**Kick-off: remote-controlled robot for radiation accidents**

Emergency crews at nuclear sites need a wheeled robot with a manipulator arm, so that nobody has to walk in to cut openings in steel structures or take dose readings. We expect to build six a year. It is a premium product: dependable work comes before price.

**Tools.** It carries a magnetic core drill and a 0.9 kg dose probe, and fetches and returns both unaided. The drill has a 170 x 85 mm magnet, a 150 mm feed and an 1,100 W, 230 V motor. Payload is 17 kg, including whatever the drill is held by, at 1.5 m ahead of the front wheels on near-level floor. The hand must work from the floor up to 2.3 m.

**Seeing.** The operator needs movable views from two sides of the work, from at least 1.3 m up.

**Driving.** 0.8 m/s on the flat, a 15° ramp, and a belly at least 150 mm off the ground.

**Transport.** Ready to travel, it fits 2.5 m long, 1.1 m wide and 1.6 m high, and weighs under 400 kg.

**Link.** Radio, and at least 80 m of cable carried aboard for places where radio fails.

**Supply.** 48 V, to match the crews' other vehicles; four hours at an average of 700 W; recharged overnight from a 230 V, 10 A socket.

**Surroundings.** Outdoors, -20 to 45 °C. It is hosed down afterwards; tools that lift off may be cleaned apart.

**Stopping.** An emergency stop or a lost link halts every drive. The arm must not sag, and a drill clinging to a wall must not fall.

We are a small special-machine builder with welding, machining, sheet-metal, gear-cutting, printing and painting capacity. Outside firms offer castings, forgings, extrusions, mouldings, plating, circuit boards and the usual catalogue drives.

# The design

**Seventeen kilograms at arm's length**

The drill sets the arm, and the arm sets most of the rest. I put the shoulder 743 mm up and 225 mm behind the front of the tyres. A 620 mm upper arm, 885 mm from elbow to wrist and 434 mm to the middle of the jaws give 1.94 m, which is 1.71 m ahead of the tyres. At the jaws the payload alone then asks 17 x 9.81 x 1.94 = 323 Nm; the drill's weight hangs about 0.2 m beyond them, which makes it about 355. With the arm's own weight I estimate 660 Nm at the shoulder, 380 at the elbow and 115 at the wrist.

Turning the whole vehicle instead of the arm would save a joint, but the arm could then fetch tools carried behind it only with an elbow that bends far both ways. So it slews, 200° to the left and 30° to the right. Shoulder, elbow, forearm roll, wrist and gripper roll make six axes.

A motor in line with the shoulder's reducer would stick out another 130 mm. I lay it across the fork, inside its 144 mm width, and bring the drive back through a spur pair and a shaft to the reducer on the far cheek. The joint is then about 258 mm wide and nearly symmetrical.

I count 60 % efficiency through each joint. The shoulder's 250 W motor gives 0.8 Nm at 3,000 rpm, and 0.8 x 5.2 x 74/34 x 164 x 0.6 = 890 Nm against a rating of 700. The elbow's 150 W gives about 405 against 390, the wrist's 80 W about 125 against 125. Forearm roll gets 122 Nm; with the hand bent sideways it must carry the wrist's 115. Gripper roll is rated 30 Nm, enough for 17 kg lying 180 mm off its axis. Slew is rated 200 Nm, and even a 15° slope asks only 660 x sin 15° = 171 Nm plus a little for the shoulder's 110 mm offset.

Shoulder and elbow get cycloidal reducers. At the wrist a cycloidal unit of size 25 would weigh 3.8 kg against 1.5 for a strain wave gear. Those 2.3 kg at 1.5 m cost 34 Nm of the shoulder's 40 Nm margin, so wrist and rolls use strain wave gears. Angular ball or crossed roller bearings in the reducers carry the links, with a ball bearing in the opposite lug of each pitch joint.

The upper arm is a 100 x 4 mm tube in 6061. Its section modulus is 27,800 mm³, so 660 Nm gives 24 MPa at the welded root, and the 1,000 Nm peak 36, against a proof stress of about 115 MPa for 6061 softened by welding. At the shoulder, two 10 mm dowels on a 36 mm radius carry the torque into the lug. At the 1,000 Nm peak each takes 13.9 kN, or 116 MPa on 12 mm of aluminium, before I count the screws' friction.

**One grip for every tool**

Drill and probe carry the same grip, 96 mm over its pads. A lead screw pulls a yoke that swings two cranks, and parallel links keep the jaws square. From 2,500 N at the nut, each jaw gets 1,250 x 32 / 77.6 = 515 N. Rubber pads would hold the drill's 167 N by friction, but not reliably against twisting. Two tapered guide pins therefore enter sockets on the palm, and ribs on the drill's grip key the far finger.

The drill stands at 35° in a lipped pocket on a sprung cradle and lifts out along its spindle. Carrying it permanently on the arm would spend the payload before any other task. A worm gearmotor works its feed. Its three coiled cords lie on the lid and stretch as the arm moves away.

**Six wheels under a moving load**

At 354 kg, a 15° ramp with 5 % rolling resistance asks 1,067 N. Over six 400 mm wheels that is 35.5 Nm each, and a 250 W gearmotor at 63:1 gives 45. Four wheels would need 53 Nm each and larger drives. Turning on the spot scrubs the corner tyres sideways; at 600 N each and a friction of 0.7 that takes at most about 67 Nm a wheel, within the 150 Nm peak but not for long.

Each corner wheel hangs on a leg from a polyurethane torsion bush of 20 Nm a degree. Twenty degrees of bump lifts it 77 mm. A middle leg hung from its own high pivot would rise only about 52 mm, so the middle wheel has a 301 mm lever, joined by a link to a 98 mm crank on the same kind of bush, and rises about 120 mm.

The leg is 45 x 25 x 3 mm S355 tube. Its weakest place is the 22 mm cable hole, where a skid turn gives 600 N x 117 mm + 420 N x 450 mm = 259 Nm. Over 1,800 mm³ that is 144 MPa. The wheel's place ahead of the leg and its drive force bend the leg the other way, at the front with 600 N x 172 mm + 334 N x 450 mm = 254 Nm. That adds about 60 MPa at the corners, and the sum of 204 MPa stays below S355's yield of 355. Fatigue at the hole's edge and in the welds, here and at the upper arm's root, must still be worked out before any of them is built. A tube ties opposite shafts together inside the hull, so the 5 mm sides are spared that bending.

The hull and deck are 5052 sheet. In steel of the same thickness they would add nearly 70 kg and could break the mass limit.

**Views and tether**

Of two fixed masts, the left one would stand in the arm's swing. Two 750 mm booms, one at each end of the deck, slew and fold to level instead. A thin stay beside each boom keeps the camera upright; their axes stay 18 to 28 mm apart throughout the travel, so the two never touch. The lifting actuator has its shortest lever, 44 mm, with the boom level: 1,500 N x 44 mm = 66 Nm against an estimated 15. Forearm, elbow and gripper cameras give the close views.

The reel's 120 mm core and 184 mm width hold 113 m of 7 mm cable at a 230 mm coil. If the cable keeps to the guide's 150 mm travel and its own width, that falls to 97 m, so the 100 m tether relies on fanning out a little toward the flanges.

**Power that stops without dropping anything**

Two 24 V, 80 Ah packs sit on the hull floor. At 60 Ah, packs aged to 80 % would last only 2,880 x 0.8 / 700 = 3.3 h. The hull has no room for cases larger than 400 x 160 x 200 mm, but it needs none: 1,920 Wh of lithium iron phosphate cells, at about 300 Wh a litre, fill 6.4 of such a case's 12.8 litres. I allow 28 kg for each pack. The stop button and the controller act through a safety relay. It opens one contactor for the 48 V drives, another for the brake coils and a third for the drill's spindle. Its fourth contact cuts the 24 V of the four pan and tilt servos, which would otherwise halt only at the controller's command. The cameras have a supply of their own, so the operator still sees the work. Giving the brakes their own rail matters, because a motor driven backwards could otherwise hold its brake open. The inverter is fed ahead of the drives' contactor, and the magnet's latching relay stays shut in a stop.

**Building six a year**

No casting pattern or mould pays back at this number. Most plates are laser-cut, tubes sawn, round pieces turned, gears hobbed, and gear cases milled from blocks. Welded forks and lugs are bored in line afterwards, and the near bearing has 0.8 mm of axial float for what scatter remains. The forward camera holder is printed in PETG. Reducers, motors, slewing ring, torsion bushes, actuators, rims and tyres are bought.

Assembly starts with the hull, suspension and wheels, then batteries, electronics and deck. Turret and arm follow, wired through a free loop in the bow that takes up the slew. Lid, platform, booms, tools and reel come last. For service the platform lifts off with its tools, and then the lid, with the arm in place. The electronics shelf is split so that each half, 462 mm long, passes the 471 mm opening, and the batteries follow.

**Check against the brief**

- Payload and reach: 1.71 m of reach, met. Carrying 17 kg there isn't shown yet: on estimated loads the shoulder has about 6 % in hand and the wrist 8 %, and at the 1.5 m asked the wrist's load is no less. The elbow has only 3 % in hand, so a heavier drill is out. Arm and drill have to be weighed and the joints' torque measured; a joint that falls short needs a larger motor and reducer.
- Working height: met, from the floor to 2.68 m with the hand pointing up. With the hand level the jaws reach 2.25 m, but the drill's spindle, rolled uppermost, still reaches 2.44 m.
- Tools: met, the drill has the 170 x 85 mm magnet, 150 mm feed and 1,100 W, 230 V motor asked, and the probe weighs 0.9 kg.
- Tools fetched and returned: reach and travel allow it; to be tested.
- Views: met, two movable cameras with lenses up to 1.53 m.
- Speed: met on radio, 1.0 m/s; met by calculation toward the tether's end. With the reel nearly empty, its 24:1 gear handles 125 rpm x π x 127 mm = 0.83 m/s of tether, and the robot must slow down to that; 30:1 would handle only about 0.66. The price is a fifth less pull, and the level wind runs at 14.6 of its 15 mm/s, to be tested.
- Ramp: met, 35.5 of 45 Nm.
- Belly: met, 190 mm standing. The wheel drums beside the tyres hang to 110 mm.
- Travel size: met, about 2.23 x 0.98 x 1.44 m. This is with the upper arm leaning back 37° and the forearm level; with the upper arm upright, the length would be 2.6 m.
- Mass: met by estimate, 314 to 354 kg.
- Link: radio fitted, 100 m of tether; met.
- Supply: 48 V, met. Four hours: met in mild weather, with aged packs too, since 3,840 Wh x 0.8 / 700 W = 4.4 h. Missed in hard frost if the packs start cold: new ones would have to keep 2,800 / 3,840 = 73 % of their charge, aged ones 2,800 / 3,072 = 91 %. Four hours in hard frost, with the packs warmed first, are still to be tested.
- Recharge: met above freezing, about 5.3 h at 15 A. These lithium cells must not be charged below 0 °C, so the charger first feeds a 100 W heating mat inside each pack. From -20 to 5 °C, 28 kg x 1 kJ/kgK x 25 K = 700 kJ takes about 2 h before losses. Charging outdoors in frost is to be tested; until then the robot charges indoors in frost. Before a cold run it stays on the socket until the mats have warmed the packs.
- Temperature and hosing: to be tested. The drill is an open machine and comes off first.
- Stop: halting every drive from the button, met; the relay cuts the 48 V drives, their brakes, the drill's spindle and the four pan and tilt servos. A lost link reaches the relay only through the controller, whose time-out has to be set and proved. Holding the arm and the magnet is to be tested. A dead battery releases the magnet, so the jaws stay closed on the drill while it works.
- Volume: six a year suits these processes. Cost: not costed.

Three limits remain. Full stretch sideways moves the centre of gravity about 0.22 m toward tyres 0.40 m out; a 15° cross slope would take most of the rest. A tilt sensor in the main controller therefore lets it stop the arm reaching out, and the wheels driving on, before the slope is too steep for the reach; the limits have to be worked out and proved in a tilt test. Only the controller keeps the arm clear of booms and stowed tools, so its keep-out zones must be set and tried at every slew angle before crews use it. And the electronics have no radiation dose rating yet, which must be settled before anyone plans a long stay in a hot area.

The model that follows has neither the slope limits nor a dose rating; both must be settled before release. For the rating, the crews have yet to name the dose it must survive.

design.py (build123d, millimetres) builds the pieces and their assembly, and ends with product, the parts list, where each made piece names the folder of its shop programs. Part 1 of 6:

FILE: design.py
"""Six-wheeled emergency robot with a six-axis arm, two camera booms, a magnetic core drill and a tether reel."""

import math
from contextlib import contextmanager
from functools import cache, wraps
from types import SimpleNamespace as Sizes

from build123d import *


class Kind(Sizes):
    """The sizes of one member of a family of pieces."""

    __hash__ = object.__hash__


def polar(r, angle, centre=(0, 0)):
    return (centre[0] + r * math.cos(math.radians(angle)), centre[1] + r * math.sin(math.radians(angle)))


def ring(n, r, start=0, centre=(0, 0)):
    return [polar(r, start + 360 * k / n, centre) for k in range(n)]


def grid(xs, ys):
    return [(x, y) for x in xs for y in ys]


def corners(x, y, centre=(0, 0)):
    return grid((centre[0] - x, centre[0] + x), (centre[1] - y, centre[1] + y))


def swung(point, angle):
    return polar(math.hypot(*point[:2]), math.degrees(math.atan2(point[1], point[0])) + angle) + tuple(point[2:])


# ---- Materials, finishes and threads. The front is -x; side s is -1 on the left and 1 on the right.
ALU, ALU_SHEET, STEEL, GEAR_STEEL = "aluminium 6061-T6", "aluminium 5052-H32", "structural steel S355", "alloy steel 42CrMo4"
STAINLESS, SHAFT_STEEL, EPDM, BRONZE = "stainless steel 304", "hardened shaft steel", "rubber EPDM", "phosphor bronze"
GREY, BLUE, YELLOW_ZINC, ZINC, BLACK, RUBBER = "#d2d5d8 paint", "#0b3796 paint", "#a9a160 zinc steel", "zinc steel", "black paint", "black rubber"
SIDES = (-1, 1)
PITCH = {2.5: 0.45, 3: 0.5, 4: 0.7, 5: 0.8, 6: 1, 8: 1.25, 10: 1.5, 12: 1.5, 16: 1.5, 20: 1.5}  # M12 to M20 are the fine threads of glands
CLEAR = {2.5: 2.9, 3: 3.4, 4: 4.5, 5: 5.5, 6: 6.6, 8: 9, 10: 11}
CAP_HEAD = {2.5: 4.5, 3: 5.5, 4: 7, 5: 8.5, 6: 10, 8: 13, 10: 16}
BUTTON_HEAD = {3: 5.7, 4: 7.6, 5: 9.5, 6: 10.5, 8: 14}
HEXAGON = {5: (8, 3.5, 4.7), 6: (10, 4, 5.2), 8: (13, 5.3, 6.8), 10: (16, 6.4, 8.4), 12: (18, 7.5, 10.8)}  # across flats, head, nut
KEY = {2.5: 2, 3: 2.5, 4: 3, 5: 4, 6: 5, 8: 6, 10: 8}
SPACER = {4: 7, 5: 8, 6: 10, 8: 13}
SUNK_HEAD = 2.24  # ISO 10642, times the thread
CAP, BUTTON, SUNK, HEX = "Cap screw", "Button screw", "Countersunk screw", "Hexagon bolt"
STANDARD = {CAP: "ISO4762", BUTTON: "ISO7380", SUNK: "ISO10642", HEX: "ISO4017"}
BEARINGS = {688: (8, 10.6, 16, 5), 6900: (10, 13.8, 22, 6), 6901: (12, 15.8, 24, 6), 6902: (15, 19.2, 28, 7), 6804: (20, 23.8, 32, 7), 6805: (25, 28.8, 37, 7), 6005: (25, 32, 47, 12)}  # bore, inner ring, outside, width
PRESS, RUN, PIN_LEAD = -0.02, 0.03, 0.3  # reamed holes for dowel pins, and their lead-in
SEAT, BOND = -0.01, 0.03  # a ball bearing's seat; the gap that retaining compound fills
UP, DOWN = (0, 0, 1), (0, 0, -1)
ON_FLOOR = (Align.CENTER, Align.CENTER, Align.MIN)

# ---- Hull and deck
HULL_X, HULL_Y, HULL_BOTTOM, HULL_TOP, WALL, TUB_BEND = 410, 220, 190, 570, 5, 10
RIM, RIM_WIDTH, GASKET_SHEET, GASKET = 8, 35, 2, 1.6  # spacers round the screws hold the gaskets' squeeze to 20 %
DECK_FRONT, DECK_REAR, DECK_Y, DECK = -476, 596, 305, 10
DECK_TOP = HULL_TOP + RIM + GASKET + DECK
DECK_SCREWS, BOW_SCREWS = grid((-392, -196, 0, 196, 392), (-202, 202)) + [(392, 0)], [(-392, -106), (-392, 106)]  # those at the bow also hold the slew plate
HAND_HOLE, DECK_BOLTS = (482, 558, 165, 225), [(554, 50), (582, 24)]  # the bolts are for a further tool
LID_FRONT, LID_REAR, LID_Y, LID, LID_LAP, LID_MOUTH = -240, 335, 140, 8, 24, -160
LID_TOP = DECK_TOP + GASKET + LID
LID_SCREWS = grid((-228, -90, 48, 186, 323), (-128, 128)) + [(-171, 0), (323, 0)]
LID_SOCKETS = {"chopper": (-130, -95), "reel": (-100, -95), "tether": (165, -95), "left boom": (200, -95), "right boom": (-130, 95), "stop": (-100, 95),
               "drill motor": (120, 95), "drill magnet": (155, 95), "drill feed": (190, 95), "antenna": (240, 95)}
LID_EARTH, LID_STRAP = (-115, -55), (295, 60)
HATCH_Y, HATCH_HALF, HATCH_Z, HATCH, HATCH_LAP = 175, 106, 456, 8, 28
HATCH_SCREWS = grid((-161, 161), (-92, 0, 92)) + [(0, -92), (0, 92)]
STRAP_X, STRAP_Z, STRAP_HOLES, STRAP = 359, (335, 470), (0, 31, 85), 4
REST_X, REST_Y, REST_SCREWS = -420, 288, (-12, -42)
VENT = (-224, 517)
HULL_SOCKETS, HULL_SOCKET_SCREWS = ((-384, 529), (384, 529), (255, 290)), corners(12.5, 12.5)
MAIN_SWITCH, MAINS_INLET, EARTH_STUD = (70, 470), (-70, 470), (185, 300)  # on the bow and its bulkhead
STOP_BUTTON, STOP_SCREWS, STOP_LEAD = (-110, 268), [(-36, 0), (36, 0)], (-110, 230)  # under the deck's right edge, out of reach of the booms and the arm
BULKHEAD_X, BULKHEAD, SHELF_Z, SHELF, SHELF_Y = 221, 8, 420, 4, 180
SHELF_SCREWS, SHELF_SPLIT = grid((-225, 225), (-160, -48, 48, 160)), 15  # each half passes the lid's opening, and the batteries after them
SHELVES = (Kind(name="Left", y0=-SHELF_Y, y1=SHELF_SPLIT - 0.5), Kind(name="Right", y0=SHELF_SPLIT + 0.5, y1=SHELF_Y))
BATTERY, BATTERY_Y, TRAY, BAND_X, BAND_Y = (400, 160, 200), 80, 8, 150, 176
BOARD, BOARD_HOLES, STANDOFF = (112, 54, 1.6), corners(51, 22), 10
BOARD_PLUGS = {"48 V": (41.5, 0), "CAN": (23, -21.5), "motor A": (-42.5, 12.5), "motor B": (-42.5, -12.5), "encoders A": (8.5, 23), "encoders B": (24, 23)}
SHELF_BOARDS = ((-160, 142), (-160, 80), (-160, -80), (-160, -142), (-40, 142))
SHELF_WAYS = ((55, 125), (55, -120))
MODULES = (
    Kind(name="Wheel controller", what="dual DC motor controller 48 V 2 x 20 A with brake outputs, CAN", size=(100, 70, 30), grams=450, at=((155, 126), (155, 52), (155, -22))),
    Kind(name="Main controller", what="embedded computer 24 V 25 W with CAN, video switch, relay outputs and two-axis tilt sensor", size=(110, 100, 50), grams=900, at=((150, -111),)),
    Kind(name="Converter", what="DC/DC converter 48 V to 24 V 8 A and 12 V 3 A, with separate terminals for a switched 24 V line", size=(90, 55, 30), grams=400, at=((-35, -145),)),
    Kind(name="Radio", what="radio modem 24 V 10 W, 50 ohm antenna socket", size=(90, 55, 30), grams=300, at=((-35, -82),)),
    Kind(name="Tether modem", what="tether modem 24 V 5 W", size=(90, 55, 30), grams=250, at=((-35, 78),)),
    Kind(name="Contactor", what="DC contactor 48 V 200 A, coil 24 V with suppressor", size=(45, 45, 60), grams=450, at=((55, 42), (55, 89))),  # for the drives, and for the brakes' rail
    Kind(name="Fuse block", what="fuse block 58 V, 150 A main fuse and 3 branches", size=(45, 45, 35), grams=200, at=((55, -35),)),
    Kind(name="Breaker unit", what="electronic fuse unit 48 V, self-resetting, 3 x 40 A and 7 x 12 A", size=(90, 55, 30), grams=300, at=((-35, -16),)),
    Kind(name="Stop relay", what="safety relay 24 V, two channels, four contacts of 6 A", size=(90, 25, 50), grams=180, at=((-35, 32),)),
    Kind(name="Spindle contactor", what="contactor 230 V 12 A, two poles, coil 24 V with suppressor", size=(50, 45, 55), grams=200, at=((-140, -22),)),
    Kind(name="Magnet relay", what="latching relay 230 V 2 A with current monitor, two poles, coil 24 V", size=(50, 28, 50), grams=100, at=((-140, 33),)),
)
BAY_UNITS = (
    Kind(name="Inverter", what="inverter 48 V to 230 V 2 kW with earth fault cut-out", size=(300, 180, 58), grams=4500, end=-1),
    Kind(name="Charger", what="battery charger 230 V to 48 V 15 A with input fuse", size=(300, 180, 45), grams=2800, end=1),
)
CHOPPER = Kind(name="Brake chopper", what="brake chopper 48 V with resistor, 1 kW for 20 s, cuts in at 60 V, IP67", size=(170, 60, 36), grams=800, at=(35, -82))
BAY_Z, EAR = 325, 10

# ---- Suspension and wheels
WHEEL_R, WHEEL_PITCH, CARRIER_Y, CARRIER = 200, 480, 306, 8
PIVOT_X, PIVOT_Z, CRANK_AT, CRANK, CRANK_Y, CRANK_THICK = 311, 525, (97, 515), 98, 271, 12
PIVOTS = ((-PIVOT_X, PIVOT_Z), CRANK_AT, (PIVOT_X, PIVOT_Z))
PIVOT_SCREWS, HOUSING_LENGTH, BOSS_AT = corners(29, 29), 48, 50
BUSH_D, BUSH_WALL, BUSH_GRIP, BUSH_CORE, TANG_R, TANG_W, TANG = 60, 2, 0.05, 36, 36, 12, 4
SHAFT_D, JOURNAL, JOURNAL_SEAT, AXLE_D, CRANK_SPIGOT, WELD_GROOVE = 30, 28, 32, 25, 34, 4
STOP_R, STOP_SWING, REBOUND, STOP_PLATE, STOP_PEG = 46, 15, 10, 8, 16  # 10 degrees of rebound and 20 of bump
BUFFERS, BUFFER_D, BUFFER_PIN = [polar(52, angle) for angle in (-40, -140)], 20, 8  # the cam meets them 4 degrees before its stops
CAM_FACE, CAM_ARM, CAM_END, CAM_HUB, CAM_PIN, CAM_PIN_Z, TIE_D, TIE_BUSH = -15.5, 16, -52, 48, 10, -42, 40, 40
TIE_HALF = HULL_Y + CAM_END - 0.5
LEG, LEG_W, LEG_H, BOSS_D, LEG_LAP, LEG_EXIT = 272, 45, 25, 50, 57, 75
CORNERS = (Kind(name="Front", end=-1, lean=2), Kind(name="Rear", end=1, lean=5))
LEVER_PIVOT, LINK_FOOT, LEVER, LEVER_HALF, LEVER_BOSS_Y, AXLE_END = (300, 225), (215, 218), 10, 30, 232, 258.2
LINK_HEAD, ROD_END, ROD_END_THREAD, LINK_GAP = (CRANK_AT[0] + CRANK, CRANK_AT[1]), 50, 20, 15
LINK = math.dist(LINK_HEAD, LINK_FOOT)
CRADLE_PIN, LINK_PIN = Kind(d=10, length=10, m=8, thread=13, head=16, height=7), Kind(d=12, length=25, m=10, thread=16, head=18, height=9)  # shoulder screws
DRUM_D, DRUM, DRUM_FLOOR, DRUM_COVER, MOTOR_HOLE = 180, 42, 6, 4, 97
DRUM_Y = CARRIER_Y - CARRIER - DRUM
DRUM_SCREWS, DRUM_GLAND_Z = ring(6, 85, 30), 18
WHEEL_MOTOR_SCREWS, HUB_SCREWS, HUB_Z = ring(6, 60), ring(6, 40, 15), 78
WHEEL_BOLTS, DISC_Z, DISC, TYRE_Z, LUGS = ring(4, 55), 90, 5, 87, 13  # four bolts on a 110 mm circle
RIM_Z = 10  # the rim's place on the hub leaves 13 mm between tyre and carrier
RIM_TURN = (-14, -4, 6)

# ---- Platform and slew drive (J1)
PLATFORM_FRONT, PLATFORM_REAR, PLATFORM_Y, PLATFORM_TOP, RAIL, FOOT, GUSSET = -255, 295, 185, 665, 25, 6, 4
PLATFORM_SCREWS = grid((PLATFORM_FRONT - 16, PLATFORM_REAR + 16), (-171, -151, 151, 171))
PLATFORM_LEG, PLATFORM_TIE = PLATFORM_TOP - RAIL - DECK_TOP - FOOT, -60
SLEW_X, SLEW_PLATE, SLEW_RING, SLEW_WAY, SLEW_TONGUE = -345, 10, 22, 44, 47
SLEW_Z = DECK_TOP + SLEW_PLATE
SLEW_MODULE, SLEW_WHEEL, SLEW_PINION, SLEW_FACE, SLEW_CASE, SLEW_CASE_R, SLEW_CASE_WALL = 2.5, 72, 20, 20, 26, 97, 3
SLEW_CENTRES = SLEW_MODULE * (SLEW_WHEEL + SLEW_PINION) / 2
SLEW_OUTER, SLEW_INNER = [polar(73, half + angle) for half in (0, 180) for angle in (-40, -15, 15, 40)], ring(8, 50)
SLEW_OUTER_PINS, SLEW_INNER_PINS, SLEW_CASE_SCREWS = ring(2, 73), ring(2, 50, 22.5), [polar(103, s * angle) for s in SIDES for angle in (55, 105)]
SLEW_PLATE_SCREWS = [(x, s * y) for x, y in ((0, 108), (83, 106), (83, 70)) for s in SIDES]
SLEW_PIN, SLEW_PIN_SLOT = (8, 24), 10  # the dowels are pressed into the rings; the second of each pair lies in a slot
TURN_PLATE, TURN_D, SLEW_RANGE = 12, 170, (-30, 200)  # it turns by the left to the tools behind it
TURN_Z = SLEW_Z + SLEW_RING + 1
TURRET_WAY, TURRET_CABLES = 60, {"shoulder": (0, 7, 8), "supply": (-12, -7, 9), "elbow": (0, -7, 7), "cameras": (-12, 7, 7)}  # each cable's place and diameter

# ---- Gearmotors: body, length, shaft, length of shaft, screws and their circle's radius
FILTERED = "with spring brake {} N m, multi-turn absolute encoder and EMC filter, IP65"
SLEW_MOTOR = Kind(name="Slew", what="DC gear motor 48 V 150 W 333:1, taper roller bearings for 5.5 kN, " + FILTERED.format(0.3), d=80, tail=62, length=158, shaft=22, out=31, m=8, r=31, grams=3600, finish=BLACK)
SHOULDER_MOTOR = Kind(name="Shoulder", what="DC gear motor 48 V 250 W 5.2:1 " + FILTERED.format(2), d=60, tail=58, length=130, shaft=12, out=26, m=4, r=22, grams=1700, finish=GREY)
ELBOW_MOTOR = Kind(name="Elbow", what="DC gear motor 48 V 150 W 4.3:1 " + FILTERED.format(1.5), d=50, tail=48, length=92, shaft=10, out=24, m=4, r=19, grams=850, finish=GREY)
WRIST_MOTOR = Kind(name="Wrist", what="DC gear motor 48 V 80 W 4.3:1 " + FILTERED.format(0.8), d=42, tail=40, length=66, shaft=8, out=19, m=3, r=14, grams=420, finish=BLACK)
BOOM_MOTOR = Kind(name="Boom slew", what="DC gear motor 48 V 20 W 400:1 " + FILTERED.format(0.1), d=40, tail=38, length=105, shaft=10, out=22, m=3, r=15, grams=480, finish=BLACK)
KEYS = {8: (2, 1), 10: (3, 1.4), 12: (4, 1.8), 22: (6, 2.8)}  # DIN 6885: width, and depth in the hub

SHOULDER_AT, UPPER_ARM, UPPER_ARM_ANGLE, FOREARM, FOREARM_RISE, HAND_ANGLE = (-455, 743), 620, 53, 882, 78, 230
ELBOW_AT = polar(UPPER_ARM, UPPER_ARM_ANGLE, SHOULDER_AT)
WRIST_AT = (ELBOW_AT[0] - FOREARM, ELBOW_AT[1] + FOREARM_RISE)
ARM_TUBE, ARM_OFFSET, ARM_FOOT, ARM_PLATE, ARM_COLLAR, ARM_HEAD, FORK_PLATE, FORK_COLLAR, DUCT = 100, 15, 78, 14, 14, 502, 12, 28, (25, 40)
ARM_FOOT_SCREWS, FORK_SCREWS, MOTOR_SOCKET = (-42, 58), [(x, 84) for x in (-30, 0, 30)], (58, -107)  # the socket's angle, and its place along the motor
FORE_TUBE, FORE_ROOT, ROOT_PLATE, FORE_COLLAR_AT, KNUCKLE_AT, KNUCKLE, KNUCKLE_HALF = 90, 146, 12, 442, 535, 105, 46
KNUCKLE_SCREWS, HOLDER_SCREWS, FORE_HOLE = ring(6, 42, 30), grid((560, 615), (-25, 25)), 30
SOCKET_PLATE_AT, SOCKET_PLATE, ELBOW_SOCKETS = (32, -78), 4, [(0, -13), (0, 13)]
ROOT_GLANDS, KNUCKLE_GLANDS = (-24, 0, 24), (-14, 14)
WRIST_BLOCK, ROLL_FACE, HAND_FOOT, HAND_PLATE, NECK, NECK_FLOOR = 12, 3, 62, 8, 72, 7
CASE_FLOOR, JOINT_CAP, LUG_GAP, PILOT, CASE_PIN = 4, 3, 1, 20, (3, 12)
CHEEK_FOOT = TURN_Z + TURN_PLATE - SHOULDER_AT[1]
FLOAT, END_PLAY = 0.8, 0.3  # room for the welded forks' scatter at the near bearing, and for the input shaft
CYCLOIDAL = "cycloidal reducer size {}, {}:1, with angular ball bearings, lip seals and Oldham coupling"
STRAIN_WAVE = "strain wave gear unit size {}, {}:1, with crossed roller bearing, lip seals and Oldham coupling"


def pitch_joint(**sizes):
    """A spur pair in a pear-shaped case on the near cheek turns a shaft that crosses the fork in a sleeve to a reducer on the far cheek."""
    j = Kind(**sizes)
    j.centres, j.phase, j.room = j.module * (j.wheel + j.pinion) / 2, j.link - j.lobe_angle, j.r - 7.5
    j.shaft, _, j.shaft_seat, j.cover = BEARINGS[j.shaft_bearing]
    j.journal, j.nose, j.seat, j.seat_width = BEARINGS[j.bearing]
    j.flange, j.spigot, j.pilot = j.cover + 1, math.ceil(j.nose), j.out_d + 6
    j.lug_screws, j.gear_screws, j.can_screws = ring(j.out_n, j.out_r), ring(j.gear_n, j.gear_r, 180 / j.gear_n), ring(4, j.gear_d / 2 - 24, 45)
    j.lug_pins, j.case_pins = ring(2, j.out_r, 180 / j.out_n), [polar(j.r - 3.75, s * (55 + 125 / (j.rim_n - 1))) for s in SIDES]
    j.reducer = j.gear.format(j.size, j.ratio)
    j.trunnion_screws = ring(j.out_n // 2, j.out_r, j.phase + 180 / j.out_n)
    j.case_screws, j.motor_screws = [polar(j.room - 1.5 * j.m, s * 55) for s in SIDES], ring(4, j.motor.r, 45, (j.centres, 0))
    j.cover_screws = [polar(j.r - 3.75, 55 + 250 * k / (j.rim_n - 1)) for k in range(j.rim_n)] + [polar(j.lobe - 3.75, a, (j.centres, 0)) for a in (-75, 0, 75)]
    j.cap_r, j.pinion_cap_r = j.shaft_seat / 2 + 8, round(0.6 * j.lobe)
    j.cap_screws, j.pinion_cap_screws = ring(j.cap_n, j.cap_r - 4, 180 / j.cap_n), ring(4, j.pinion_cap_r - 4, 45, (j.centres, 0))
    j.teeth_z = CASE_FLOOR + j.flange + 1
    j.pin_z = (j.teeth_z + j.face + j.case) / 2
    j.back = j.gear_length - j.cheek - LUG_GAP
    j.shaft_end = j.half + j.cheek + j.back - 6
    return j


ARM_CLEAR = {"left boom slew": 60, "elbow": -90, "slew": 115}  # the upper arm leans right back only where the tools and the booms are not behind it
SHOULDER = pitch_joint(
    name="Shoulder", at=SHOULDER_AT, lobe_angle=-70, link=UPPER_ARM_ANGLE, r=66, lobe=37, half=62, cheek=10, case=47, metal=STEEL, rim_n=7, cap_n=8, m=5,
    module=1.5, wheel=74, pinion=34, face=12, motor=SHOULDER_MOTOR, shaft_bearing=6901, bearing=6805, lug=14, lug_r=46, sleeve=40, pin=(10, 24),
    gear=CYCLOIDAL, input="reducer input", size=42, ratio=164, gear_d=159, gear_body=136, gear_rim=16, gear_length=65.5, gear_n=16, gear_r=73.5, gear_m=6, gear_grams=6300, out_d=94, out_n=8, out_r=36, out_m=8,
    cheek_shape=[swung(point, 70) for point in ((0, 0), (50, 40), (155, -86), (155, CHEEK_FOOT), (28, CHEEK_FOOT))],
    lug_shape=[(0, -40), (ARM_FOOT, -66), (ARM_FOOT, 50), (0, 40)], travel=(-47, 135), rated=700, peak=1000, speed=10)  # stretched level with the drill it holds 660
ELBOW = pitch_joint(
    name="Elbow", at=ELBOW_AT, lobe_angle=UPPER_ARM_ANGLE + 180, link=180, r=55, lobe=32, half=42, cheek=12, case=48, metal=ALU, rim_n=5, cap_n=6, m=4,
    module=1.25, wheel=72, pinion=36, face=10, motor=ELBOW_MOTOR, shaft_bearing=6900, bearing=6804, lug=13, lug_r=40, sleeve=35, pin=(8, 24),
    gear=CYCLOIDAL, input="reducer input", size=25, ratio=164, gear_d=133, gear_body=113, gear_rim=14, gear_length=62, gear_n=16, gear_r=61.5, gear_m=5, gear_grams=3800, out_d=80, out_n=8, out_r=30, out_m=8,
    cheek_shape=[(0, -35), (UPPER_ARM - ARM_HEAD, -35), (UPPER_ARM - ARM_HEAD, 93), (102, 82), (80, 48), (0, 48)],
    lug_shape=[(0, 0), (50, -26), (FORE_ROOT, 44 - FOREARM_RISE), (FORE_ROOT, -44 - FOREARM_RISE), (45, -44 - FOREARM_RISE, 10), (-28, -18)], travel=(-165, 35), rated=390, peak=600, speed=13)  # level with the drill it holds 380
WRIST = pitch_joint(
    name="Wrist", at=WRIST_AT, lobe_angle=0, link=HAND_ANGLE, r=48, lobe=29, half=30, cheek=8, case=28, metal=ALU, rim_n=5, cap_n=4, m=3,
    module=1, wheel=76, pinion=40, face=6, motor=WRIST_MOTOR, shaft_bearing=688, bearing=6902, lug=10, lug_r=30, sleeve=25, pin=(5, 16),
    gear=STRAIN_WAVE, input="wave generator", size=25, ratio=100, gear_d=107, gear_body=86, gear_rim=18, gear_length=52, gear_n=10, gear_r=48, gear_m=5, gear_grams=1500, out_d=54, out_n=6, out_r=21, out_m=5,
    cheek_shape=[(0, -40), (91, -29), (91, 29), (0, 40)], lug_shape=[(0, -26), (HAND_FOOT, -30), (HAND_FOOT, 30), (0, 26)], travel=(-150, 50), rated=125, peak=200, speed=22)  # level with the drill it holds 115
PITCH_JOINTS = (SHOULDER, ELBOW, WRIST)


def roll_joint(**sizes):
    """A gearmotor and a strain wave gear in line, both put into their housing from its mouth"""
    j = Kind(**sizes)
    j.out_screws, j.gear_screws, j.motor_screws = ring(6, j.out_r), ring(j.gear_n, j.gear_r, 180 / j.gear_n), ring(4, j.motor_d / 2 + 3.5, 45)
    j.out_pins, j.reducer = ring(2, j.out_r, 90), j.gear.format(j.size, j.ratio)
    j.motor_flange, j.recess = j.motor_d + 14, j.gear_length + 8
    return j


FORE_ROLL = roll_joint(name="Forearm roll", d=112, nose=98, tail=FORE_TUBE, length=136, gear=STRAIN_WAVE, size=25, ratio=100, gear_d=107, gear_length=52, gear_n=10, gear_r=48, gear_m=5, gear_grams=1500,
                       out_d=58, out_r=21, out_m=5, pin=(5, 16), shaft=8, way=0,
                       motor="DC gear motor 48 V 80 W 8:1 " + FILTERED.format(0.8), motor_d=44, motor_length=75, motor_grams=500, travel=(-170, 170), rated=120, peak=200, speed=22)
HAND_ROLL = roll_joint(name="Gripper roll", d=88, nose=20, tail=86, length=102, gear="hollow hat " + STRAIN_WAVE, size=17, ratio=120, gear_d=80, gear_length=45, gear_n=6, gear_r=35, gear_m=4, gear_grams=700,
                       out_d=46, out_r=17, out_m=4, pin=(5, 16), shaft=15, way=9,  # the gripper's lead runs through the middle
                       motor="DC torque motor 48 V 40 W, hollow shaft with guide tube, " + FILTERED.format(0.8), motor_d=44, motor_length=46, motor_grams=380, travel=(-180, 180), rated=30, peak=60, speed=40)
ROLL_JOINTS = (FORE_ROLL, HAND_ROLL)

# ---- What the forearm carries
BOX, BOX_AT, BOX_RISE, BOX_FLOOR, BOX_WALL, BOX_PAD = (143, 70, 50), 239, 8, 4, 6, 10
BOX_SEAL, BOX_FOAM, BOX_REBATE = 3, 3, 2  # the lid squeezes its foam gasket by a third
BOX_SCREWS, BOX_LID_SCREWS, BOX_SOCKETS, BOX_SOCKET_Z = [(-35, -BOX_RISE), (35, -BOX_RISE)], corners(66.5, 30), (-35, 35), 34
CAN_AT, CAN, CAN_NECK, CAN_LEAD_Z, CAN_LENS_Z = (106, -19 - FOREARM_RISE), 104, 14, 30, 88
CAN_SCREWS = ring(3, 18, 90)
BULLET_D, BULLET_AT, BULLET_X, BULLET_Y, HOLDER_WALLS, HOLDER_WALL = 50, 432, 96, (-15, 66), (464, 532), 12

# ---- Gripper, in the plane of its fingers
PALM, PALM_SCREWS, LINK_HALF, LEAF, LEAF_GAP = 8, corners(27, 10), 19.3, 5, 0.3
OUTER_PIN, INNER_PIN, NUT_PIN, FINGER_LINK, FINGER_LEAN = (46, 36), (24, 70), (14, 34), 80, 14
FINGER_SHIFT = polar(FINGER_LINK, 90 - FINGER_LEAN)
FINGER_PINS = [(x + FINGER_SHIFT[0], y + FINGER_SHIFT[1]) for x, y in (OUTER_PIN, INNER_PIN)]
JAW_X, JAW_FROM, JAW_TIP, JAW_PAD, JAW = 35, 158, 216, 3, 4
NUT_TRAVEL, JAW_LEAD, JAW_MOTOR_SCREWS, HAND_CAMERA_SCREWS = (-15.5, 20.5), 2, ring(2, 12), [(-20, 11), (20, 11)]
NECK_PLUGS = [(45 + 90 * k, NECK - 18) for k in range(4)]  # screws close the mounts for sensors: angle and height
PIN_SOCKET_SCREWS, PIN_SOCKET_BAR, PIN_SOCKET_TONGUE = grid((-8, 8), (62, 73)), (118, 132), 7

# ---- Camera booms, each drawn with its pivot toward -x of its slew axis
BOOMS = (Kind(name="left", at=(360, -255), end=1, slew=20, lift=56, pan=0), Kind(name="right", at=(-320, 255), end=-1, slew=11, lift=42, pan=120))
BOOM_SLEW, BOOM_FOOT, BOOM_FOOT_SCREWS, POST_SCREWS = (-10, 170), 6, grid((-37, 87), (-37, 37)), ring(4, 22, 45)
BOOM_MODULE, BOOM_WHEEL, BOOM_PINION, BOOM_FACE = 1.5, 54, 24, 12
BOOM_CENTRES = BOOM_MODULE * (BOOM_WHEEL + BOOM_PINION) / 2
HOUSING_Z, BLOCK_Z, BLOCK_TOP, BLOCK_X, BLOCK_HALF, POST_TOP, BOOM_CHEEK = 8, 34, 88, (-40, 25), 24, 69, 6
BLOCK_SCREWS, BLOCK_CAP_SCREWS, CHEEK_SCREWS = grid((-22, 18), (-16, 16)), [(-30, -11), (18, 17)], grid((-32, 16), (52, 79))
COLUMN_D, COLUMN, COLUMN_SCREWS = 46, 114, ring(3, 27.5)
BOOM, BOOM_PIVOT, STAY_OFFSET, BOOM_D, STAY_D, BOOM_EYE, STAY_EYE, EYE_PLAY = 750, (-99, 62), (-18, -22), 20, 6, 22, 12, 0.45
BOOM_PIN, BOOM_BUSH, SENSOR_MAGNET, SENSOR_GAP = 8, 10, (6, 3), 1
RAM_PIVOT, RAM_LUG, RAM_BODY = (-44, 106), (346, 42), 272
SENSOR_SCREWS, SENSOR_LEAD, BLOCK_SOCKET, BLOCK_GLAND_Z, CHEEK_TIE = grid((-90, -65), (45, 65)), (-75, 53), (8, -5), 74, (-22, 108)
HEAD_HALF, HEAD_CHEEK, STAND_AT, STAND = 13, 5, (-24, 16), 18

# ---- Pan and tilt cameras
WHITE = "#eceeef paint"
PAN_D, PAN_HEIGHT, PAN_TOP, PAN_SCREWS, PAN_MOTOR_SCREWS = 64, 54, 5, corners(17.5, 23), ring(3, 17)
HEAD_D, HEAD_WALL, HEAD_LENGTH, HEAD_CAP, HEAD_Z, NECK_HALF, HEAD_SCREWS = 72, 7, 66, 4, 43, 5, ring(3, 32.4, 90)
LENS_Z, SLOT_END, NECK_SCREWS, TILT_SCREWS, TILT_FLANGE_SCREWS = 19, 7, [(0, -9), (0, 9)], [(-10, 0), (10, 0)], [(0, -6), (0, 6)]

# ---- Core drill and cradle, in the drill's frame: the cutter's tip is the origin, v runs up the spindle and -u toward the stand
DRILL_AT, DRILL_TILT, DRILL_FEED, DRILL_LIFT = (476, 825), 35, 150, 130
STAND_FRONT, STAND_BACK, STAND_HALF, MAGNET_TOP, SOLE_TOP, SOLE, FEED_AXIS = -82, -232, 42, -6, -58, 12, (-117, 278)
FEED_WHEEL, FEED_SCREWS, GIB_FROM = 25, ring(2, 24), 20
CRADLE_Y, CRADLE_SIDE, CRADLE_CHEEK, CRADLE_LUG, CRADLE_PIVOT = 78, 6, 3, 8, (322, 668)
CRADLE_LUG_Y, CRADLE_ROCK, CRADLE_SLOT = CRADLE_Y + CRADLE_SIDE + 0.5, (-2.9, 3.1), (19.2, 15.5)  # the slots' ends stop it
BACK_REST, BACK_REST_TOP, LIP, LIP_TOP = 5, 240, 4, -12  # the pocket that holds the drill while its magnet is off
MAGNET_ENDS, POCKET_PLAY = (STAND_BACK + 8, STAND_BACK + 178), 1.5
SOLE_EARTH = (-212, 58)  # a braid earths the cradle across its pivot
CRADLE_CHEEKS = (Kind(name="Left", hand=1), Kind(name="Right", hand=-1))
SOLE_FRONT, SOLE_BACK, SOLE_SCREWS, CRADLE_CHEEK_SCREWS = -56, -228, (-70, -122, -174), [(-72, -34), (-130, -32), (-188, -30)]
SPRING_POSTS, SPRING, SPRING_D, SPRING_WIRE, SPRING_FREE, YOKE, POST_SLEEVE = (35, 250), 40, 24, 4, 46, 12, 14
GRIP_AT, GRIP_FOOT, GRIP, GRIP_WALL, GRIP_TOP, GRIP_PAD = (-194, 312), 62, (80, 90, 113), 5, 8, 3
GRIP_SCREWS, GUIDE_PINS, GRIP_PAD_SCREWS, GRIP_CAP_AT = [(0, -14), (0, 28)], [(-33, -36), (33, -36)], grid((-31, 31), (10, 56, 102)), (3, -29)
CORD_AT, CORD_CLAMP_SCREW = (51, 33), (14, 58)  # the motor's cord runs down beside the grip
CORD_COIL_X, CORD_COIL, CORD_COIL_Y = (-32, 256), 5, {"drill motor": 56, "drill magnet": 14, "drill feed": -22}  # the coils' mean diameter is 5 cords
GUIDE_PIN, GRIP_RIB = 10, (12, 8, 102)  # the far finger closes between two ribs
TRAY_AT, TRAY_SIZE, TRAY_PINS, TRAY_SCREWS, TRAY_TAB = (321, 180), (-51, 103, 51, 6), [(0, 0), (60, 0)], [(-38.5, -75), (-38.5, -35)], 85  # the jaws pass between probe and cradle
PROBE_FOOT, PROBE_BASE, PROBE_X = 13, 19, 67

# ---- Tether reel and antenna
FRAME_FRONT, FRAME_REAR, FRAME_BOTTOM, FRAME_TOP, FRAME_Y, FRAME, FRAME_KNEE = 463, 788, 296, 570, 212, 20, 70
REEL_Y = -72  # the reel stands to the left, and its motor on the right
FRAME_HALF = FRAME_Y + REEL_Y
FRAME_LINE = [(FRAME_FRONT + FRAME / 2, FRAME_TOP - FRAME / 2), (FRAME_FRONT + FRAME / 2, FRAME_BOTTOM + FRAME / 2), (FRAME_REAR - FRAME / 2 - FRAME_KNEE + 6, FRAME_BOTTOM + FRAME / 2),
              (FRAME_REAR - FRAME / 2, FRAME_BOTTOM + FRAME / 2 + FRAME_KNEE - 6), (FRAME_REAR - FRAME / 2, FRAME_TOP - FRAME / 2)]
FRAME_TUBES = [Kind(name=name, a=a, b=b, mitres=mitres) for name, a, b, mitres in zip(
    ("front post", "bottom rail", "knee", "rear post", "top rail"), FRAME_LINE, FRAME_LINE[1:] + FRAME_LINE[:1], ((-45, 45), (-45, 22.5), (-22.5, 22.5), (-22.5, 45), (-45, 45)))]
ROLLER_X, ROLLER_Y, ROLLER_D, ROLLER_PLATE, ROLLER_Z = 806, (REEL_Y - 46, REEL_Y + 46), 30, 6, FRAME_BOTTOM + FRAME_KNEE
ROLLER_AXLE = 12
STERN_GAP, STERN_PANEL = 62, 3  # from the level wind's ends the tether passes 7 mm clear of the panels
CROSS_TUBES = (FRAME_LINE[0], FRAME_LINE[1], (722, FRAME_LINE[0][1]), (FRAME_LINE[3][0], ROLLER_Z + FRAME / 2))
REEL_AT, REEL_D, REEL_CORE, REEL_HALF, REEL_FLANGE, COIL_D = (616, 439), 270, 120, 96, 4, 230
HANGER, SHIELD, SHIELD_D, SHIELD_SCREWS = 6, 14, 216, [polar(97, a) for a in (0, 45, 135, 180, 225, 315)]
SHIELD_Y = FRAME_HALF - FRAME - SHIELD
REEL_SHAFT, SHAFT_END, SHAFT_FLAT, HUB_FLAT, SHAFT_FLAT_FROM, HUB_SCREW_Y = 25, 150, 10.5, 11.5, SHIELD_Y + SHIELD - 1, REEL_HALF + 4.5
FLANGE_SCREWS = ring(6, 123, 15)
REEL_LEAD = 70  # the holes in core and shaft lie in line here, on the slip ring's side
RING_BOX, RING_BOX_SCREWS, RING_BOX_GLANDS, RING_GLAND_Z, REEL_UNIT_SCREWS = (110, 122, 48), corners(47, 53), (-20, 7, 34), 31, corners(33, 33)
WIND_Z, WIND_TRAVEL, WIND_SCREWS = 480, 75, (REEL_Y - 20, REEL_Y + 20)
POST_X, POST_Y, POST, POST_Z, POST_SCREWS_Z, POST_STAY, STAY_FOOT_SCREWS = 718, -90, (40, 60), (620, 805), (651, 757), 5, [(-11, 22), (11, 22)]
ANTENNA_AT, ANTENNA_D, ANTENNA_Z, ANTENNA_HUB, CLAMP_Z, CLAMP_SPAN = (775, -100), 32, 619, 845, (699, 793), 27
PLUG_AT, PLUG_LEAN, PLUG_GRIP = (811, REEL_Y, 446), 22, 70


# ================================================================ Features that the pieces are built from
PIECES = {}  # name: the function that builds it, and its entry in product
FEATURES = Sizes()  # what the piece in hand was built from; its programs are written from these


def register(name, each, entry):
    def wrap(function):
        @cache
        @wraps(function)
        def build(*sizes):
            vars(FEATURES).update(holes=[], blank=None, profile=None, section=None, flat=[], bends=[], teeth=None, keyway=None, threads=[])
            part = function(*sizes)
            part.label = name.format(*sizes)
            part.features = Sizes(**vars(FEATURES), entry=PIECES[part.label][1])
            return part

        for sizes in [(one,) for one in each] if each else [()]:
            words = {key: value(*sizes) if callable(value) else value.format(*sizes) if isinstance(value, str) else value for key, value in entry.items()}
            if "bought" not in words:
                words["folder"] = name.format(*sizes).lower().replace(" ", "_")
            PIECES[name.format(*sizes)] = (lambda sizes=sizes: build(*sizes), words)
        return build

    return wrap


def made(name, material, finish=GREY, each=None, **words):
    """A piece of the maker's own; with each, one piece for each set of sizes."""
    return register(name, each, dict(material=material, finish=finish, **words))


def bought(name, what, finish=ZINC, grams=None, each=None, **words):
    return register(name, each, dict(bought=what, finish=finish, **({"grams": grams} if grams else {}), **words))


def outline(points):
    """A sketch through corners (x, y) or (x, y, radius)."""
    if sum(a[0] * b[1] - b[0] * a[1] for a, b in zip(points, points[1:] + points[:1])) < 0:
        points = points[::-1]
    with BuildSketch() as sketch:
        Polygon(*[point[:2] for point in points], align=None)
        for x, y, radius in (point for point in points if len(point) > 2):
            fillet(sketch.vertices().sort_by_distance((x, y, 0))[0], radius)
    return sketch.sketch


def oblong(x0, x1, y0, y1, radius=0):
    return outline([(x, y, radius) if radius else (x, y) for x, y in ((x0, y0), (x1, y0), (x1, y1), (x0, y1))])


def discs(d, *centres):
    with BuildSketch() as sketch:
        with Locations(*(centres or [(0, 0)])):
            Circle(d / 2)
    return sketch.sketch


def blended(radius, *sketches):
    """The sketches as one, with the inside corners between them rounded."""
    with BuildSketch() as sketch:
        for one in sketches:
            add(one)
        face = sketch.face()
        hollow = [v for v in sketch.vertices() if sum(face.is_inside((*point, 0)) for point in ring(60, 0.3, 1, (v.X, v.Y))) > 31]
        if hollow:
            fillet(hollow, radius)
    return sketch.sketch


def pear(big, small, distance, blend):
    """Round a wheel at the origin and its pinion on the x axis; big and small are radii."""
    return blended(blend, discs(2 * big), discs(2 * small, (distance, 0)))


def teardrop(big, small, distance):
    lean = math.degrees(math.acos((big - small) / distance))
    with BuildSketch() as sketch:
        with BuildLine():
            ThreePointArc(polar(big, lean), (-big, 0), polar(big, -lean))
            Line(polar(big, -lean), polar(small, -lean, (distance, 0)))
            ThreePointArc(polar(small, -lean, (distance, 0)), (distance + small, 0), polar(small, lean, (distance, 0)))
            Line(polar(small, lean, (distance, 0)), polar(big, lean))
        make_face()
    return sketch.sketch


def pad(sketch, z0, z1, plane=Plane.XY, mode=Mode.ADD):
    extrude(plane.offset(z0) * sketch, amount=z1 - z0, dir=plane.z_dir, mode=mode)


def pocket(sketch, z0, z1, plane=Plane.XY):
    pad(sketch, z0, z1, plane, Mode.SUBTRACT)


def turned(profile, mode=Mode.ADD):
    """Revolves corners (r, z) or (r, z, chamfer) about z."""
    points = []
    for before, (r, z, *size), after in zip(profile[-1:] + profile, profile, profile[1:] + profile[:1]):
        for other in (before, after) if size else ():
            share = size[0] / math.hypot(other[0] - r, other[1] - z)
            points.append((r + (other[0] - r) * share, z + (other[1] - z) * share))
        if not size:
            points.append((r, z))
    revolve(Plane.XZ * outline(points), Axis.Z, mode=mode)
    FEATURES.profile = FEATURES.profile or points


def sleeve(outside, inside, z0, z1, edge=0):
    size = (edge,) if edge else ()
    bore = size if inside else ()
    turned([(inside / 2, z0, *bore), (outside / 2, z0, *size), (outside / 2, z1, *size), (inside / 2, z1, *bore)])


def sawn(length, start=0, end=0, **section):
    """A length of stock along z from 0: round (d), tube (d, wall), rect (w, h) or box (w, h, wall). start and end are mitres."""
    w, h, wall = section.get("w", section.get("d")), section.get("h", section.get("d")), section.get("wall")
    shape = lambda less: discs(w - 2 * less) if "d" in section else oblong(less - w / 2, w / 2 - less, less - h / 2, h / 2 - less)
    pad(shape(0) - shape(wall) if wall else shape(0), -w if start else 0, length + (w if end else 0))
    for z, mitre, keep in ((0, start, Keep.TOP), (length, end, Keep.BOTTOM)):
        if mitre:
            split(bisect_by=Plane((0, 0, z), z_dir=(-math.tan(math.radians(mitre)), 0, 1)), keep=keep)
    FEATURES.section = Sizes(stock=section, length=length, start=start, end=end)


def sheet(sketch, thickness):
    pad(sketch, 0, thickness)
    FEATURES.flat.append(sketch)


def flange(a, b, sketch, thickness, radius, angle=90):
    """Folds a flange up from the sheet's edge a to b, which has the sheet on its right. The sketch's x runs from a, its y away from the bend."""
    edge = Plane((*a, 0), x_dir=(b[0] - a[0], b[1] - a[1], 0), z_dir=UP)
    length, axis = math.dist(a, b), Axis((*a, thickness + radius), edge.x_dir)
    revolve(edge * (Plane.XZ * oblong(0, length, 0, thickness)), axis, angle)
    add(extrude(edge * sketch, amount=thickness, dir=UP, mode=Mode.PRIVATE).rotate(axis, angle))
    FEATURES.bends.append(Sizes(edge=edge, length=length, sketch=sketch, radius=radius, angle=angle, thickness=thickness))


def drill(p, points, d, depth=None, z=None, way=DOWN, sink=0, bore=None, ream=False, thread=0):
    """Holes from points (x, y) on the top (or, drilled upward, the bottom) or at z, or from points (x, y, z); through, without a depth."""
    FEATURES.blank = FEATURES.blank or p.part
    box, way = p.part.bounding_box(), Vector(way).normalized()
    z = z if z is not None else box.max.Z if way.Z < 0 else box.min.Z
    starts = [Vector(*point) if len(point) == 3 else Vector(*point, z) for point in points]
    deep = depth or max((Vector(x, y, h) - starts[0]).dot(way) for x in (box.min.X, box.max.X) for y in (box.min.Y, box.max.Y) for h in (box.min.Z, box.max.Z))
    blind = bool(depth) and p.part.is_inside(starts[0] + way * (deep + 0.2))
    core = deep + (1 if ream else 2.5 * thread) if blind else deep
    with Locations(*[Plane(start, z_dir=way) for start in starts]):
        Cylinder(d / 2, deep, align=ON_FLOOR, mode=Mode.SUBTRACT)
        if core > deep:
            Cylinder((d - (thread or 0.15)) / 2, core, align=ON_FLOOR, mode=Mode.SUBTRACT)
        if sink:
            Cone(sink / 2, 0, sink / 2, align=ON_FLOOR, mode=Mode.SUBTRACT)
        if bore:
            Cylinder(bore[0] / 2, bore[1], align=ON_FLOOR, mode=Mode.SUBTRACT)
    FEATURES.holes += [Sizes(at=start, way=way, d=d, depth=deep, core=core, blind=blind, sink=sink, bore=bore, ream=ream, pitch=thread) for start in starts]


def tap(p, points, m, depth=None, **where):
    drill(p, points, m, depth, thread=PITCH[m], **where)


def clear(p, points, m, depth=None, sunk=False, bore=0, **where):
    """Clearance holes for screws, countersunk or counterbored so deep."""
    drill(p, points, CLEAR[m], depth, sink=round(SUNK_HEAD * m, 2) if sunk else 0, bore=(math.ceil(CAP_HEAD[m] + 0.5), bore) if bore else None, **where)


def spaced(p, points, m, way):
    """Screw holes across a tube; the first wall lets a spacer in, which keeps the tube from being crushed."""
    clear(p, points, m, way=way)
    drill(p, points, SPACER[m] + 0.2, 4, way=way)


def stud(d, z0, z1, pitch=None, male=True):
    """Lists a thread along z."""
    FEATURES.threads.append({"male": male, "d": d, "pitch": pitch or PITCH[d], "from": [0, 0, z0], "to": [0, 0, z1]})


def teeth(module, count, z0, z1):
    """Cuts involute teeth of 20 degrees into a blank; a tooth stands on the x axis."""
    pitch, backlash = module * count / 2, 0.08 * module
    base, root, tip = pitch * math.cos(math.radians(20)), pitch - 1.25 * module, pitch + module + 0.2
    roll = lambda r: math.degrees(math.sqrt(max((r / base) ** 2 - 1, 0)) - math.acos(min(base / r, 1)))
    half = lambda r: 90 / count + math.degrees(backlash / 2 / pitch) - roll(pitch) + roll(r)
    foot, middle = root + 0.4 * module, 180 / count
    with BuildSketch() as gap:
        with BuildLine():
            for s in SIDES:
                ThreePointArc(*[polar(r, middle + s * half(r)) for r in (foot, pitch + 0.1 * module, tip)])
            ThreePointArc(polar(foot, middle - half(foot)), polar(root, middle), polar(foot, middle + half(foot)))
            ThreePointArc(*[polar(tip, middle + s * half(tip)) for s in (-1, 0, 1)])
        make_face()
    extrude([Plane.XY.offset(z0) * Rot(0, 0, 360 * k / count) * gap.face() for k in range(count)], amount=z1 - z0, dir=UP, mode=Mode.SUBTRACT)
    FEATURES.teeth = {"module": module, "teeth": count, "from": z0, "to": z1, "backlash": round(backlash, 2)}


# ================================================================ Standard parts
def hexagon(flats):
    return outline(ring(6, flats / math.sqrt(3)))


def make_screw(kind, m, length):
    with BuildPart() as p:
        shank = [(0, -length), (m / 2, -length, 0.1 * m)]
        top = {CAP: m, BUTTON: 0.55 * m, SUNK: 0, HEX: 0}[kind]
        if kind == CAP:
            turned(shank + [(m / 2, 0), (CAP_HEAD[m] / 2, 0), (CAP_HEAD[m] / 2, top, 0.1 * m), (0, top)])
        elif kind == BUTTON:
            turned(shank + [(m / 2, 0), (BUTTON_HEAD[m] / 2, 0), (BUTTON_HEAD[m] / 2, 0.08 * m), (0.75 * m, 0.35 * m), (0.45 * m, top), (0, top)])
        elif kind == SUNK:
            turned(shank + [(m / 2, (1 - SUNK_HEAD) * m / 2), (SUNK_HEAD * m / 2, 0), (0, 0)])
        else:
            turned(shank + [(m / 2, 0), (0, 0)])
            pad(hexagon(HEXAGON[m][0]), 0, HEXAGON[m][1])
        if kind != HEX:
            pocket(hexagon(KEY[m] if kind == CAP else 0.62 * m), top - 0.4 * m, top)
    return p.part


def make_nut(m):
    with BuildPart() as p:
        pad(hexagon(HEXAGON[m][0]) - discs(m), 0, HEXAGON[m][2])
    return p.part


def make_dowel(d, length):
    with BuildPart() as p:
        sleeve(d, 0, 0, length, 0.1 * d)
    return p.part


def make_ring(outside, inside, width):
    """A ring of a ball bearing, or a washer."""
    with BuildPart() as p:
        sleeve(outside, inside, 0, width)
    return p.part


def make_grommet(hole, bore, wall):
    with BuildPart() as p:
        turned([(bore / 2, -wall), (0.515 * hole, -wall), (0.515 * hole, 0), (hole / 2 + 2, 0), (hole / 2 + 2, 1.5, 0.5), (bore / 2, 1.5)])
    return p.part


@bought("Cable gland", "GLAND M12")
def make_cable_gland():
    with BuildPart() as p:
        turned([(3.5, -8), (6, -8), (6, 5.5), (8.3, 5.5), (8.3, 17), (6, 22), (3.5, 22)])
        pad(hexagon(15) - discs(7), 0, 3.5)
    return p.part


@bought("Wheel gland", "GLAND M16")
def make_wheel_gland():
    with BuildPart() as p:
        turned([(4.75, -8), (8, -8), (8, 0), (7.6, 0), (7.6, 5.5), (10.6, 5.5), (10.6, 20), (7.6, 25), (4.75, 25)])
        pad(hexagon(19) - discs(9.5), 0, 3.5)
    return p.part


@bought("Wheel connector", "sealed circular connector M23 with square flange, 2 x 28 A and 8 signal contacts, keyed socket with its plug", YELLOW_ZINC, 110)
def make_wheel_connector():
    with BuildPart() as p:
        turned([(0, -WALL), (9.9, -WALL), (9.9, 0), (11.5, 0), (11.5, 9), (13, 9, 1), (13, 22, 1), (10.5, 22), (10.5, 30), (7, 34), (0, 34)])
        pad(oblong(-16, 16, -16, 16, 3.5), 0, 4)
        clear(p, HULL_SOCKET_SCREWS, 3, 4, z=4)
    return p.part


@bought("Round connector", "sealed circular connector M16, keyed socket with its plug", YELLOW_ZINC, 45)
def make_round_connector():
    with BuildPart() as p:
        turned([(0, -8), (8, -8), (8, 0), (11.5, 0), (11.5, 3), (8.5, 3), (8.5, 7), (11, 7, 1), (11, 19, 1), (8.5, 19), (8.5, 30), (5.5, 34), (0, 34)])
        stud(16, 0, -8)
    return p.part

# ================================================================ Hull
@made("Hull tub", ALU_SHEET)
def make_hull_tub():
    x, y, rise = HULL_X - WALL - TUB_BEND, HULL_Y - WALL, HULL_TOP - HULL_BOTTOM - WALL - TUB_BEND
    hatch = HATCH_Z - HULL_TOP + rise
    with BuildPart() as p:
        sheet(oblong(-x, x, -y, y), WALL)
        flange((-x, -y), (-x, y), oblong(0, 2 * y, 0, rise), WALL, TUB_BEND)
        opening = Pos(y, hatch) * oblong(HATCH_LAP - HATCH_Y, HATCH_Y - HATCH_LAP, HATCH_LAP - HATCH_HALF, HATCH_HALF - HATCH_LAP, 15)
        flange((x, y), (x, -y), oblong(0, 2 * y, 0, rise) - opening, WALL, TUB_BEND)
        tap(p, [(HULL_X, u, HATCH_Z - HULL_BOTTOM + v) for u, v in HATCH_SCREWS], 4, WALL, way=(-1, 0, 0))
        tap(p, [(-HULL_X, u, z - HULL_BOTTOM) for u, z in (MAIN_SWITCH, MAINS_INLET)], 20, WALL, way=(1, 0, 0))
    return p.part


@made("Hull side", ALU_SHEET)
def make_hull_side():
    corner = WALL + TUB_BEND
    with BuildPart() as p:
        sheet(outline([(-HULL_X, HULL_BOTTOM, corner), (HULL_X, HULL_BOTTOM, corner), (HULL_X, HULL_TOP), (-HULL_X, HULL_TOP)]), WALL)
        drill(p, PIVOTS, SHAFT_D + 3)
        drill(p, [LEVER_PIVOT], AXLE_D + 0.25)
        clear(p, [(x + u, z + v) for x, z in PIVOTS for u, v in PIVOT_SCREWS], 8)
        clear(p, [(end * (STRAP_X + u), z) for end in SIDES for u in STRAP_HOLES[:2] for z in STRAP_Z], 6)
        drill(p, HULL_SOCKETS, 20)
        tap(p, [(x + u, z + v) for x, z in HULL_SOCKETS for u, v in HULL_SOCKET_SCREWS], 3)
        tap(p, [VENT], 12)
    return p.part


def hull_rim():
    return oblong(-HULL_X, HULL_X, -HULL_Y, HULL_Y) - oblong(RIM_WIDTH - HULL_X, HULL_X - RIM_WIDTH, RIM_WIDTH - HULL_Y, HULL_Y - RIM_WIDTH, 20)


@made("Hull rim", ALU_SHEET)
def make_hull_rim():
    with BuildPart() as p:
        sheet(hull_rim(), RIM)
        tap(p, DECK_SCREWS + BOW_SCREWS, 8)
    return p.part


def gasket(p, sketch, points, m):
    sheet(sketch, GASKET_SHEET)
    drill(p, points, SPACER[m] + 0.5)


@made("Deck gasket", EPDM, RUBBER)
def make_deck_gasket():
    with BuildPart() as p:
        gasket(p, hull_rim(), DECK_SCREWS + BOW_SCREWS, 8)
    return p.part


def ears(unit):
    return [(s * (unit.size[0] + EAR) / 2, s * (unit.size[1] / 2 - EAR)) for s in SIDES]


@made("Bulkhead", ALU_SHEET)
def make_bulkhead():
    y, floor = HULL_Y - WALL, HULL_BOTTOM + WALL
    with BuildPart() as p:
        windows = [oblong(u - 60, u + 60, floor + 25, floor + 175, 15) for u in (-72, 72)]
        sheet(oblong(-y, y, floor, SHELF_Z) - windows - discs(40, (-185, 380), (185, 380)), BULKHEAD)
        tap(p, [(u, BAY_Z + v) for u, v in ears(BAY_UNITS[0])], 4)
        tap(p, [EARTH_STUD], 5)
        tap(p, [(u, SHELF_Z, BULKHEAD / 2) for _, u in SHELF_SCREWS[:4]], 4, 9, way=(0, -1, 0))
    return p.part


@made("Battery tray", ALU_SHEET)
def make_battery_tray():
    with BuildPart() as p:
        x, y = BATTERY[0] / 2 + 0.3, BATTERY_Y + BATTERY[1] / 2 + 0.3
        sheet(oblong(-x - 14, x + 14, -y - 32, y + 32, 8) - oblong(-x, x, -y, y, 4), TRAY)
        tap(p, corners(BAND_X, BAND_Y), 6)
    return p.part


@made("Battery band", ALU_SHEET, "aluminium")
def make_battery_band():
    thickness, bend, y = 3, 4, BAND_Y + 7
    with BuildPart() as p:
        sheet(oblong(-14, 14, -y, y), thickness)
        flange((-14, -y), (-14, y), oblong(0, 2 * y, 0, 12), thickness, bend)
        clear(p, [(0, -BAND_Y), (0, BAND_Y)], 6, thickness, z=thickness)
    return p.part


@bought("Battery stud", "hexagon spacer M6 x 192, male and female", grams=110)
def make_battery_stud():
    with BuildPart() as p:
        pad(hexagon(10), 0, BATTERY[2] - TRAY)
        sleeve(6, 0, -7, 0)
        stud(6, 0, -7)
        tap(p, [(0, 0)], 6, 15)
    return p.part


@bought("Battery", "LiFePO4 battery 24 V 80 Ah with protection circuit, thermistor and built-in heating mat 100 W, which the charger feeds before cold cells charge", "dark grey plastic", 28000)
def make_battery():
    with BuildPart() as p:
        pad(oblong(-BATTERY[0] / 2, BATTERY[0] / 2, -BATTERY[1] / 2, BATTERY[1] / 2, 6), 0, BATTERY[2])
        pad(discs(18, (55, -38), (55, 38)), BATTERY[2], BATTERY[2] + 8)
    return p.part


def lying_on(shelf, points):
    return [(x, y) for x, y in points if shelf.y0 < y < shelf.y1]


@made("{0.name} electronics shelf", ALU_SHEET, "aluminium", each=SHELVES)
def make_electronics_shelf(shelf):
    x = BULKHEAD_X + BULKHEAD + 2
    with BuildPart() as p:
        notches = [oblong(CRANK_AT[0] - 28, CRANK_AT[0] + 28, s * SHELF_Y - 18, s * SHELF_Y + 18, 4) for s in SIDES]  # it lifts out past the cranks' cams
        sheet(oblong(-x, x, shelf.y0, shelf.y1, 6) - discs(50, *SHELF_WAYS) - notches, SHELF)
        clear(p, lying_on(shelf, SHELF_SCREWS), 4)
        tap(p, lying_on(shelf, [(x + u, y + v) for unit in MODULES for x, y in unit.at for u, v in ears(unit)]), 4)
        tap(p, lying_on(shelf, [(x + u, y + v) for x, y in SHELF_BOARDS for u, v in BOARD_HOLES]), 3)
    return p.part


@bought("{0.name}", "{0.what}", lambda unit: GREY if unit is CHOPPER else "dark grey paint", lambda unit: unit.grams, each=(*MODULES, *BAY_UNITS, CHOPPER))
def make_module(unit):
    x, y = unit.size[0] / 2, unit.size[1] / 2
    with BuildPart() as p:
        pad(oblong(-x - EAR, x + EAR, -y, y, 3), 0, 3)
        pad(oblong(-x, x, -y, y, 3), 3, unit.size[2])
        clear(p, ears(unit), 4, z=3)
    return p.part


@bought("Board spacer", "hexagon spacer M3 x 10, male and female", "brass", 2)
def make_board_spacer():
    with BuildPart() as p:
        pad(hexagon(5.5), 0, STANDOFF)
        sleeve(3, 0, -4, 0)
        stud(3, 0, -4)
        tap(p, [(0, 0)], 3, 6)
    return p.part


@made("Driver board", "FR4", "green")
def make_driver_board():
    with BuildPart() as p:
        pad(oblong(-BOARD[0] / 2, BOARD[0] / 2, -BOARD[1] / 2, BOARD[1] / 2), 0, BOARD[2])
        drill(p, BOARD_HOLES, 3.2)
    return p.part


def lid_opening():
    return oblong(LID_MOUTH, LID_REAR - LID_LAP, LID_LAP - LID_Y, LID_Y - LID_LAP, 15)


def lid_outline():
    """Notched round the slew plate's tongue, so that it lifts off with the arm in place."""
    return oblong(LID_FRONT, LID_REAR, -LID_Y, LID_Y, 12) - discs(2 * SLEW_TONGUE + 4, (SLEW_X + SLEW_CENTRES, 0))


@made("Deck", ALU_SHEET)
def make_deck():
    x0, x1, y0, y1 = HAND_HOLE
    with BuildPart() as p:
        ways = discs(SLEW_WAY, (SLEW_X, 0)) + discs(SLEW_MOTOR.d + 2, (SLEW_X + SLEW_CENTRES, 0))
        sheet(oblong(DECK_FRONT, DECK_REAR, -DECK_Y, DECK_Y, 3) - lid_opening() - ways - oblong(x0, x1, y0, y1, 12) - oblong(x0, x1, -y1, -y0, 12), DECK)
        clear(p, DECK_SCREWS, 8, sunk=True)
        clear(p, BOW_SCREWS, 8)
        drill(p, [STOP_LEAD], 10)
        clear(p, [(REST_X + u, s * REST_Y) for u in REST_SCREWS for s in SIDES], 5)
        tap(p, LID_SCREWS, 5)
        tap(p, [(STOP_BUTTON[0] + u, STOP_BUTTON[1] + v) for u, v in STOP_SCREWS], 4)
        tap(p, PLATFORM_SCREWS + DECK_BOLTS + [(SLEW_X + u, v) for u, v in SLEW_PLATE_SCREWS], 8)
        tap(p, [(boom.at[0] + boom.end * u, boom.at[1] + v) for boom in BOOMS for u, v in BOOM_FOOT_SCREWS], 6)
    return p.part


@made("Lid", ALU_SHEET, BLUE)
def make_lid():
    with BuildPart() as p:
        sheet(lid_outline(), LID)
        clear(p, LID_SCREWS, 5)
        tap(p, list(LID_SOCKETS.values()), 16)
        tap(p, [(CHOPPER.at[0] + u, CHOPPER.at[1] + v) for u, v in ears(CHOPPER)], 4)
        tap(p, [LID_EARTH, LID_STRAP], 5)
    return p.part


@made("Lid gasket", EPDM, RUBBER)
def make_lid_gasket():
    with BuildPart() as p:
        gasket(p, lid_outline() - lid_opening(), LID_SCREWS, 5)
    return p.part


@made("Hatch", ALU_SHEET, BLUE)
def make_hatch():
    with BuildPart() as p:
        sheet(oblong(-HATCH_Y, HATCH_Y, -HATCH_HALF, HATCH_HALF, 12), HATCH)
        clear(p, HATCH_SCREWS, 4)
    return p.part


@made("Hatch gasket", EPDM, RUBBER)
def make_hatch_gasket():
    y, z = HATCH_Y - HATCH_LAP, HATCH_HALF - HATCH_LAP
    with BuildPart() as p:
        gasket(p, oblong(-HATCH_Y, HATCH_Y, -HATCH_HALF, HATCH_HALF, 12) - oblong(-y, y, -z, z, 15), HATCH_SCREWS, 4)
    return p.part


@made("Strap", STAINLESS, "stainless steel")
def make_strap():
    with BuildPart() as p:
        sheet(oblong(-12, STRAP_HOLES[-1] + 13, -12, 12, 5), STRAP)
        clear(p, [(u, 0) for u in STRAP_HOLES[:2]], 6)
        clear(p, [(STRAP_HOLES[-1], 0)], 8)
    return p.part


@made("Bow rest", ALU)
def make_bow_rest():
    with BuildPart() as p:
        pad(outline([(0, 0), (0, 16), (-50, 16, 5), (-50, 39), (-128, 39), (-128, 31, 4.2), (-135, 31), (-135, 22), (-56, 0)]), -10, 10)
        tap(p, [(u, 0, 0) for u in REST_SCREWS], 5, 11, way=(0, 1, 0))
    return p.part
